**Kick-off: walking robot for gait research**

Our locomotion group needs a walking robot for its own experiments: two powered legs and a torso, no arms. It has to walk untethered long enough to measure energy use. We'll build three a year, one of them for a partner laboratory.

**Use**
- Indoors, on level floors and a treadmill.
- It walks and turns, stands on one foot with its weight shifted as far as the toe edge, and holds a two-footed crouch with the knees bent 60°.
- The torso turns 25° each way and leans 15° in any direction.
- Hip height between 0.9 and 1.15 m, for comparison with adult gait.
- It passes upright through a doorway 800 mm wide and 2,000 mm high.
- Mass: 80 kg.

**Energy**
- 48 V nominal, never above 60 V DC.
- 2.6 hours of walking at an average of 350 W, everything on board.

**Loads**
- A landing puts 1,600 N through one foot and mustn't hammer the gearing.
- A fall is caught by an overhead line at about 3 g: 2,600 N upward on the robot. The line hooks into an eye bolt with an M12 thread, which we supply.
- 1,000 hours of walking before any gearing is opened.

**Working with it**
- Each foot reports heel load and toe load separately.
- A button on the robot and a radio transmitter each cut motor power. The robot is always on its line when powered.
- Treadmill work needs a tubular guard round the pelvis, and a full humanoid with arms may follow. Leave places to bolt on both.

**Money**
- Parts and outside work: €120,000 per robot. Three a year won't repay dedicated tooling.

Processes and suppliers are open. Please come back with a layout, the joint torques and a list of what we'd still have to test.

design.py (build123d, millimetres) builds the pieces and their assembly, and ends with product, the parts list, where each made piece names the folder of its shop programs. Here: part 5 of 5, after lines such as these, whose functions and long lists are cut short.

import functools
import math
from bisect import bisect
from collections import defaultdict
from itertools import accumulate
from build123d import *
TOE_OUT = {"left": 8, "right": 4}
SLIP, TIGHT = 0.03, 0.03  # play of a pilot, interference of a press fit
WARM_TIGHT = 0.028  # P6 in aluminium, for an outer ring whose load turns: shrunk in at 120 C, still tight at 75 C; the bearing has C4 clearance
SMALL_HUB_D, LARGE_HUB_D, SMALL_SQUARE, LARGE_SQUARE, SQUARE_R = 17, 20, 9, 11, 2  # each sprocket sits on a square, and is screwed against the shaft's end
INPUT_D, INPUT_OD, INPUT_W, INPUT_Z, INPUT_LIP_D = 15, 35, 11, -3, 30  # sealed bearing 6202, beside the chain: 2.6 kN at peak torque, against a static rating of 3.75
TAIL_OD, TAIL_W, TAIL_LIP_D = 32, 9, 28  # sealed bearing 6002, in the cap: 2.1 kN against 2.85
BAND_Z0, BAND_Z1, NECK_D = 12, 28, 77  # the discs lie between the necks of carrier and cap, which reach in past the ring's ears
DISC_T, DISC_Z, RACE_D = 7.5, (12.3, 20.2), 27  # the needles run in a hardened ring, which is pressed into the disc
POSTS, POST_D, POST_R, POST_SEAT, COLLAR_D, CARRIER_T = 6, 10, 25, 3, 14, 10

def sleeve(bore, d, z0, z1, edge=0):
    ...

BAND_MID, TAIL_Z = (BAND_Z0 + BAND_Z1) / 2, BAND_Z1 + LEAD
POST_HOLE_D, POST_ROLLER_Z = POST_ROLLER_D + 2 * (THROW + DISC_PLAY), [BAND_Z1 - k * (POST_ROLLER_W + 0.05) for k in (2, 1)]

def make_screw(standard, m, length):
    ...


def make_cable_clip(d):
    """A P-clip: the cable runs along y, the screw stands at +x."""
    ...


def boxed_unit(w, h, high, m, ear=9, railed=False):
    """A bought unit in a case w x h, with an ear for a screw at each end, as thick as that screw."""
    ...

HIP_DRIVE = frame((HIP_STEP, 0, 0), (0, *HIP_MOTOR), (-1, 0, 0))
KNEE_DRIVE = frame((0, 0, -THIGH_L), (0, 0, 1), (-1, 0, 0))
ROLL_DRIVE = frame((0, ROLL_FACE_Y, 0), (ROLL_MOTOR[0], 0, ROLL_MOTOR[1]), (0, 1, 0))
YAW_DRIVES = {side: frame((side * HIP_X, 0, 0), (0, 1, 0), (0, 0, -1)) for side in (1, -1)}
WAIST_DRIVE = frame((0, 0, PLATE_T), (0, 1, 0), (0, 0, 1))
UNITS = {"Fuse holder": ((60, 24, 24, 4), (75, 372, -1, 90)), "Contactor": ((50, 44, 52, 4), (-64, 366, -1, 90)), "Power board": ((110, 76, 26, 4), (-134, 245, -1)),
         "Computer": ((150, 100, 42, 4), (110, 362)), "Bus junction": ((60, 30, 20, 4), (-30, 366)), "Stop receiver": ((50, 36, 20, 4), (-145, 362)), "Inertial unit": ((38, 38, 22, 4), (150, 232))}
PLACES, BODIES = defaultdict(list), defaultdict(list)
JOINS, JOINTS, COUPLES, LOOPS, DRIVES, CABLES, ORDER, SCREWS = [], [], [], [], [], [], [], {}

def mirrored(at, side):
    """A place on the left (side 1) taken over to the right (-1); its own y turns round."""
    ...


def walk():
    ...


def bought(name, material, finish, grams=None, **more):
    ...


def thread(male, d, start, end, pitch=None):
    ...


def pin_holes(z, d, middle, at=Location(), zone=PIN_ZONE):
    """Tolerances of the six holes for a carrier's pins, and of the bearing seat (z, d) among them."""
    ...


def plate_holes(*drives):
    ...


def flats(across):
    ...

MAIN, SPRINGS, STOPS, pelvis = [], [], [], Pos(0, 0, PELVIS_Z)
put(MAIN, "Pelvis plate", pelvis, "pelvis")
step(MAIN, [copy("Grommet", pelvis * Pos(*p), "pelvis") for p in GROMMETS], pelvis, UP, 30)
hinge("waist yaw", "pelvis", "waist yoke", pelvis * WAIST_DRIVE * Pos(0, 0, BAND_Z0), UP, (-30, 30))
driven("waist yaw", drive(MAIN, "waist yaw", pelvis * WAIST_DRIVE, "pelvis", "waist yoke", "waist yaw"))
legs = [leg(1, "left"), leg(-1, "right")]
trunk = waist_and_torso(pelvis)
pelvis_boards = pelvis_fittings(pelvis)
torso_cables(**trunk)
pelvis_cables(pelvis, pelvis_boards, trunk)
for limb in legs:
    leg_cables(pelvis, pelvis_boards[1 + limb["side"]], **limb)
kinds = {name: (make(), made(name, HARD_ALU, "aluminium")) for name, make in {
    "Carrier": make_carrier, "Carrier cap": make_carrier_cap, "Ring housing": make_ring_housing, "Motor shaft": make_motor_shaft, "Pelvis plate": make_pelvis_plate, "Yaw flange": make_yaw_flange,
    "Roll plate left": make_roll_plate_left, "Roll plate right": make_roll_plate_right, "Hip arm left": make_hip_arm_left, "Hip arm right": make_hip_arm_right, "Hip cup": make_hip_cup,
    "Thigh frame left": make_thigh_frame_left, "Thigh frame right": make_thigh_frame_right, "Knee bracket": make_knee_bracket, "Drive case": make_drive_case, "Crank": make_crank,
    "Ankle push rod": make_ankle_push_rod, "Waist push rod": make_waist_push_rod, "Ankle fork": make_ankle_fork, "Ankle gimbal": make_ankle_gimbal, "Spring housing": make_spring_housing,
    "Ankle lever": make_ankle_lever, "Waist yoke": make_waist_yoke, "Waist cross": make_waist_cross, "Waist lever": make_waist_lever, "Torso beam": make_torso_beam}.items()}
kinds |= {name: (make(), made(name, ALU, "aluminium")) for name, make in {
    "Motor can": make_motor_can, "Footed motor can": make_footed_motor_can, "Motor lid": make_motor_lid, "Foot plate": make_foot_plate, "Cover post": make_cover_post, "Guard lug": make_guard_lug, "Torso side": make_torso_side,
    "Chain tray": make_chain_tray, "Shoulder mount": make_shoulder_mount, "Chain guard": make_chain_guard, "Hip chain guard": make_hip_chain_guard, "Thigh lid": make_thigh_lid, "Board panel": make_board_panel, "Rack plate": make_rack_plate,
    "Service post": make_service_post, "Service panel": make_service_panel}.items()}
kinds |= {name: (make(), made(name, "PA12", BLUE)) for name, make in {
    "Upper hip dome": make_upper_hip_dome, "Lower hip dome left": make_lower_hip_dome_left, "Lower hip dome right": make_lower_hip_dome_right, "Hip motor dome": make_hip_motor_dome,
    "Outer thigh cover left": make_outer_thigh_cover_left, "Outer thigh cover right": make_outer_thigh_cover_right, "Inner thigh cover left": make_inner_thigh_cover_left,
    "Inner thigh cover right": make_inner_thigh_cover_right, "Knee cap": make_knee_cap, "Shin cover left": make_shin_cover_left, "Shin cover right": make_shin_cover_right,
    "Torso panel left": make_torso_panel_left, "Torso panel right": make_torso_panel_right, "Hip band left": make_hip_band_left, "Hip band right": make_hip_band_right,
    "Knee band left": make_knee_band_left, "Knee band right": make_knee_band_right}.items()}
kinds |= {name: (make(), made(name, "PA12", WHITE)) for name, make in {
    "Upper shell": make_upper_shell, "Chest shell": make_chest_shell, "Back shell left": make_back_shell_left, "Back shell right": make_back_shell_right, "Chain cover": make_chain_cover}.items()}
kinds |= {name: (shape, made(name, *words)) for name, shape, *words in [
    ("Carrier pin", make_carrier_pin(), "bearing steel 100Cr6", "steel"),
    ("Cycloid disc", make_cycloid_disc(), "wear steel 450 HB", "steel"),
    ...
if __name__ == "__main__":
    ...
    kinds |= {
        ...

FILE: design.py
        "Switch nut": (sleeve(16, 22, 0, 4, 0.3), bought("panel nut M16 x 1", "plastic", "black plastic", 1, threads=[thread(False, 16, (0, 0, 0), (0, 0, 4), 1)])),
    }
    kinds |= {f"Cable clip {d}": (make_cable_clip(d), bought(f"nylon P-clip for a {d} mm cable", "plastic", "black plastic", 1)) for d in (3, 9, 13, 16)}
    kinds |= {name: (boxed_unit(*UNITS[name][0], railed=name in ("Computer", "Contactor")), bought(words, "plastic", finish, grams)) for name, words, finish, grams in [
        ("Computer", "fanless real-time computer with two isolated CAN FD ports, 12 V 25 W", "dark grey paint", 650),
        ("Power board", "power module 48 V 150 A with pre-charge, brake chopper, two outputs fused at 30 A and a separately fed, isolated 12 V converter", "aluminium", 380),
        ("Contactor", "DC contactor 60 V 150 A, 12 V coil", "black plastic", 220),
        ("Fuse holder", "twin fuse holder 58 V, with fuses of 125 A and 3 A", "black plastic", 60),
        ("Stop receiver", "radio stop receiver with relay, 12 V", "black plastic", 50),
        ("Bus junction", "power tap for two CAN FD buses, with terminators and a 12 V line fused at 0.5 A", "black plastic", 40),
        ("Inertial unit", "inertial measurement unit, 5 V", "orange paint", 45)]}
    kinds |= {name: (make_screw(*size), {"bought": "%s M%dx%d" % size}) for name, size in SCREWS.items()}
    copies = lambda name: [at * kinds[name][0] for at in PLACES[name]]

    assembly = Compound(children=[
        *copies("Pelvis plate"),  # Pelvis plate
        *copies("Grommet"),  # Grommet
        *copies("Ring housing"),  # Ring housing
        *copies("Ring roller"),  # Ring roller
        *copies("Ring pin"),  # Ring pin
        *copies("Encoder ring"),  # Encoder ring

        *copies("Ring dowel"),  # Ring dowel
        *copies("Carrier"),  # Carrier
        *copies("Input bearing inner ring"),  # Input bearing inner ring
        *copies("Input bearing outer ring"),  # Input bearing outer ring
        *copies("Carrier pin"),  # Carrier pin
        *copies("Carrier roller"),  # Carrier roller
        *copies("Main bearing inner ring"),  # Main bearing inner ring
        *copies("Main bearing outer ring"),  # Main bearing outer ring
        *copies("Cycloid disc"),  # Cycloid disc
        *copies("Needle race"),  # Needle race
        *copies("Needle cage"),  # Needle cage
        *copies("Eccentric shaft"),  # Eccentric shaft
        *copies("Carrier cap"),  # Carrier cap
        *copies("Tail bearing inner ring"),  # Tail bearing inner ring
        *copies("Tail bearing outer ring"),  # Tail bearing outer ring
        *copies("Preload shim"),  # Preload shim
        *copies("Pin stop ring"),  # Pin stop ring
        *copies("Motor shaft"),  # Motor shaft
        *copies("Motor rotor"),  # Motor rotor
        *copies("Encoder magnet"),  # Encoder magnet
        *copies("Shaft bearing inner ring"),  # Shaft bearing inner ring
        *copies("Shaft bearing outer ring"),  # Shaft bearing outer ring
        *copies("Motor can"),  # Motor can
        *copies("Motor stator"),  # Motor stator
        *copies("Motor lid"),  # Motor lid
        *copies("Motor encoder"),  # Motor encoder
        *copies("Encoder read head"),  # Encoder read head
        *copies("Large sprocket"),  # Large sprocket
        *copies("Small sprocket"),  # Small sprocket
        *copies("Chain"),  # Chain
        *copies("Roll plate left"),  # Roll plate left
        *copies("Flange dowel"),  # Flange dowel
        *copies("Yaw flange"),  # Yaw flange
        *copies("Roll sprocket"),  # Roll sprocket
        *copies("Roll chain"),  # Roll chain
        *copies("Chain guard"),  # Chain guard
        *copies("Dome standoff"),  # Dome standoff
        *copies("Drive case"),  # Drive case
        *copies("Footed motor can"),  # Footed motor can
        *copies("Service plug"),  # Service plug
        *copies("Case dowel"),  # Case dowel
        *copies("Cover post"),  # Cover post
        *copies("Crank"),  # Crank
        *copies("Knee bracket"),  # Knee bracket
        *copies("Ankle fork"),  # Ankle fork
        *copies("Pivot bush"),  # Pivot bush
        *copies("Standoff"),  # Standoff
        *copies("Controller board"),  # Controller board
        *copies("Spring housing"),  # Spring housing
        *copies("Slide bush"),  # Slide bush
        *copies("Bush spacer"),  # Bush spacer
        *copies("Bumper"),  # Bumper
        *copies("Guide rod"),  # Guide rod
        *copies("Guide band"),  # Guide band
        *copies("Travel sensor"),  # Travel sensor
        *copies("Travel sensor rod"),  # Travel sensor rod
        *copies("Foot plate"),  # Foot plate
        *copies("Foot sensor box"),  # Foot sensor box
        *copies("Foot sensor lamp"),  # Foot sensor lamp
        *copies("Cable clip 3"),  # Cable clip 3
        *copies("Force sensor"),  # Force sensor
        *copies("Sole"),  # Sole
        *copies("Sole plate"),  # Sole plate
        *copies("Ankle gimbal"),  # Ankle gimbal
        *copies("Pivot pin"),  # Pivot pin
        *copies("Ankle spring"),  # Ankle spring
        *copies("Ankle lever"),  # Ankle lever
        *copies("Ankle push rod"),  # Ankle push rod
        *copies("Lock nut"),  # Lock nut
        *copies("Rod end"),  # Rod end
        *copies("Rod end ball"),  # Rod end ball
        *copies("Crank nut"),  # Crank nut
        *copies("Thigh frame left"),  # Thigh frame left
        *copies("Hip chain guard"),  # Hip chain guard
        *copies("Thigh lid"),  # Thigh lid
        *copies("Leg splitter"),  # Leg splitter
        *copies("Cable clip 13"),  # Cable clip 13
        *copies("Cable clip 9"),  # Cable clip 9
        *copies("Hip cup"),  # Hip cup
        *copies("Cup dowel"),  # Cup dowel
        *copies("Hip motor dome"),  # Hip motor dome
        *copies("Hip arm left"),  # Hip arm left
        *copies("Knee cap"),  # Knee cap
        *copies("Inner thigh cover left"),  # Inner thigh cover left
        *copies("Outer thigh cover left"),  # Outer thigh cover left
        *copies("Hip band left"),  # Hip band left
        *copies("Knee band left"),  # Knee band left
        *copies("Shin cover left"),  # Shin cover left
        *copies("Lower hip dome left"),  # Lower hip dome left
        *copies("Upper hip dome"),  # Upper hip dome
        *copies("Roll plate right"),  # Roll plate right
        *copies("Thigh frame right"),  # Thigh frame right
        *copies("Hip arm right"),  # Hip arm right
        *copies("Inner thigh cover right"),  # Inner thigh cover right
        *copies("Outer thigh cover right"),  # Outer thigh cover right
        *copies("Hip band right"),  # Hip band right
        *copies("Knee band right"),  # Knee band right
        *copies("Shin cover right"),  # Shin cover right
        *copies("Lower hip dome right"),  # Lower hip dome right
        *copies("Waist yoke"),  # Waist yoke
        *copies("Waist cross"),  # Waist cross
        *copies("Waist lever"),  # Waist lever
        *copies("Torso base"),  # Torso base
        *copies("Torso lug"),  # Torso lug
        *copies("Battery"),  # Battery
        *copies("Torso rail"),  # Torso rail
        *copies("Torso side"),  # Torso side
        *copies("Shoulder mount"),  # Shoulder mount
        *copies("Torso beam"),  # Torso beam
        *copies("Lifting eye"),  # Lifting eye
        *copies("Stop button"),  # Stop button
        *copies("Switch nut"),  # Switch nut
        *copies("Main switch"),  # Main switch
        *copies("Hoop spacer"),  # Hoop spacer
        *copies("Torso hoop"),  # Torso hoop
        *copies("Rack plate"),  # Rack plate
        *copies("Rack grommet"),  # Rack grommet
        *copies("Computer"),  # Computer
        *copies("Bus junction"),  # Bus junction
        *copies("Power board"),  # Power board
        *copies("Contactor"),  # Contactor
        *copies("Fuse holder"),  # Fuse holder
        *copies("Stop receiver"),  # Stop receiver
        *copies("Inertial unit"),  # Inertial unit
        *copies("Cable clip 16"),  # Cable clip 16
        *copies("Service post"),  # Service post
        *copies("Service panel"),  # Service panel
        *copies("Charging socket"),  # Charging socket
        *copies("Panel nut"),  # Panel nut
        *copies("Waist push rod"),  # Waist push rod
        *copies("Upper shell"),  # Upper shell
        *copies("Chest shell"),  # Chest shell
        *copies("Torso panel left"),  # Torso panel left
        *copies("Torso panel right"),  # Torso panel right
        *copies("Back shell left"),  # Back shell left
        *copies("Back shell right"),  # Back shell right
        *copies("Chain cover"),  # Chain cover
        *copies("Guard lug"),  # Guard lug
        *copies("Chain tray"),  # Chain tray
        *copies("Splitter"),  # Splitter
        *copies("Board panel"),  # Board panel
        *copies("Cap screw M3x6"),  # Cap screw M3x6
        *copies("Cap screw M3x10"),  # Cap screw M3x10
        *copies("Cap screw M3x35"),  # Cap screw M3x35
        *copies("Cap screw M4x8"),  # Cap screw M4x8
        *copies("Cap screw M4x10"),  # Cap screw M4x10
        *copies("Cap screw M4x12"),  # Cap screw M4x12
        *copies("Cap screw M4x20"),  # Cap screw M4x20
        *copies("Cap screw M5x12"),  # Cap screw M5x12
        *copies("Cap screw M5x16"),  # Cap screw M5x16
        *copies("Cap screw M5x20"),  # Cap screw M5x20
        *copies("Cap screw M5x25"),  # Cap screw M5x25
        *copies("Cap screw M6x16"),  # Cap screw M6x16
        *copies("Cap screw M6x20"),  # Cap screw M6x20
        *copies("Cap screw M6x45"),  # Cap screw M6x45
        *copies("Cap screw M8x16"),  # Cap screw M8x16
        *copies("Cap screw M8x20"),  # Cap screw M8x20
        *copies("Cap screw M8x35"),  # Cap screw M8x35
        *copies("Cap screw M8x40"),  # Cap screw M8x40
        *copies("Cap screw M10x25"),  # Cap screw M10x25
        *copies("Button screw M3x5"),  # Button screw M3x5
        *copies("Button screw M3x6"),  # Button screw M3x6
        *copies("Button screw M3x8"),  # Button screw M3x8
        *copies("Button screw M3x10"),  # Button screw M3x10
        *copies("Button screw M3x12"),  # Button screw M3x12
        *copies("Button screw M3x16"),  # Button screw M3x16
        *copies("Button screw M4x10"),  # Button screw M4x10
        *copies("Button screw M4x25"),  # Button screw M4x25
        *copies("Button screw M4x30"),  # Button screw M4x30
        *copies("Button screw M4x35"),  # Button screw M4x35
        *copies("Button screw M5x12"),  # Button screw M5x12
        *copies("Button screw M5x16"),  # Button screw M5x16
        *copies("Button screw M6x12"),  # Button screw M6x12
        *copies("Button screw M6x25"),  # Button screw M6x25
        *copies("Button screw M8x30"),  # Button screw M8x30
    ])

    close = {"Carrier": pin_holes(CARRIER_T / 2, POST_D - TIGHT, (INPUT_W / 2, INPUT_OD - WARM_TIGHT)), "Carrier cap": pin_holes(BAND_Z1 + POST_SEAT / 2, POST_D + SLIP, (TAIL_Z + TAIL_W / 2, TAIL_OD - WARM_TIGHT)),
             "Cycloid disc": pin_holes(DISC_T / 2, POST_HOLE_D, (DISC_T / 2, RACE_D - TIGHT)), "Drive case": plate_holes(Location()), "Pelvis plate": plate_holes(WAIST_DRIVE, *YAW_DRIVES.values()),
             "Eccentric shaft": flats(LARGE_SQUARE - SLIP), "Large sprocket": flats(LARGE_SQUARE), "Roll sprocket": flats(LARGE_SQUARE), "Motor shaft": flats(SMALL_SQUARE - SLIP), "Small sprocket": flats(SMALL_SQUARE)}
    for side, hand in ((1, "left"), (-1, "right")):
        close |= {f"Roll plate {hand}": plate_holes(mirrored(ROLL_DRIVE, side)), f"Thigh frame {hand}": plate_holes(mirrored(HIP_DRIVE, side), mirrored(KNEE_DRIVE, side))}

    product = {
        "name": "DURUS walking robot", "yearly": 3, "balances": True,
        "pieces": {name: words for name, (_, words) in kinds.items()},
        "bodies": dict(BODIES), "joins": JOINS, "joints": JOINTS, "stops": STOPS, "loops": LOOPS, "couples": COUPLES, "springs": SPRINGS, "drives": DRIVES,
        "tolerances": {name: {"general": "ISO 2768-mK", "features": features} for name, features in close.items()},
        # 48 V for the drives, 7 A on average and 190 A for a second, of the pack's 250: battery, 125 A fuse, contactor, power board (16 mm2). From there 2 x 2.5 mm2 behind 30 A to each waist controller,
        #   and 2 x 16 mm2 to the splitter. That feeds each of the five pelvis controllers behind 30 A (2.5 mm2), and each leg behind 80 A (2 x 10 mm2, through its conduit).
        #   The splitter on the thigh's lid gives each of the leg's four controllers 30 A of its own (2.5 mm2; to the shin in one cable of four cores).
        #   A motor takes 20 A from the rail at its rated point, and 60 A at peak torque and full speed, which a 30 A fuse bears for some seconds. The computer shares out 190 A among all fifteen.
        # 54.6 V, 15 A from a charger, or from a supply on a tether while the pack takes the peaks: socket in the back, 2 x 2.5 mm2, the pack's charging port and its 20 A fuse.
        # 12 V, 4 A, isolated: the 3 A fuse and the main switch feed the power board's converter ahead of the contactor, so that computer, stop receiver and bus junction keep running after a stop.
        # 5 V, 0.15 A: made on each controller for its encoders and sensors, whose outputs it divides down to 3.3 V, and in the computer for the inertial unit.
        # Each of the 15 motors (15 A rated, 47 A peak) has a controller of its own, which bears the peak: three phase wires of 2.5 mm2 on an MR60 plug, and the supply on an XT60.
        #   The joint's read head is wired to the motor's encoder module, and one screened cable takes both to the controller.
        # Four force sensors in each sole go to the amplifier in the foot, which gives the load on heel and toe; its lead runs on with the travel sensor's to the lower controller in the shin.
        # Two buses from the computer through the junction, each ended by a 120 ohm plug in a shin: the blue one serves waist, both hip rolls, left hip yaw and left leg; the black one right hip yaw and right leg.
        #   Each has four cores: the pair, the stop line and a ground of its own. The controllers' transceivers are isolated, each with its own converter, so that the bus carries no motor current.
        # Stop chain, 12 V: through the stop button and the stop receiver's relay in series to the contactor's coil, and through the junction to the stop line of both buses, which lights an
        #   opto-coupler on each controller (3 mA, 50 mA in all). Without it the contactor drops and no gate is driven. There are no brakes and no fans: unpowered, it hangs from its eye.
        # Every lead ends in a keyed plug or a lug, and the sockets are drawn; the plugs' bodies and the ties between the clips are left out
        "cables": CABLES,
        # For service the covers come off by their screws, and bare the boards and the motors' screws; a leg unplugs at its splitter, and a sole comes off with two screws. The motors of ankle and
        # waist are loosened and slid from outside their cases, and their chains are oiled and joined through the plugged holes.
        "order": ORDER + MAIN,
        "show": [{"move": move, "seconds": seconds} for move, seconds in walk()],
        "spec": {"grams": 80000, "size": [680, None, 1800], "volts": 48, "watts": 350, "run_hours": 2.6, "mates": [["Torso beam-1", "M12"]],
                 # A fall into the catch line at 3 g, and a landing on one foot
                 "loads": [{"on": "Lifting eye-1", "newtons": 2600, "way": [0, 0, 1]}, *[{"joint": f"{hand} spring", "newtons": 1600} for hand in TOE_OUT]]},
    }
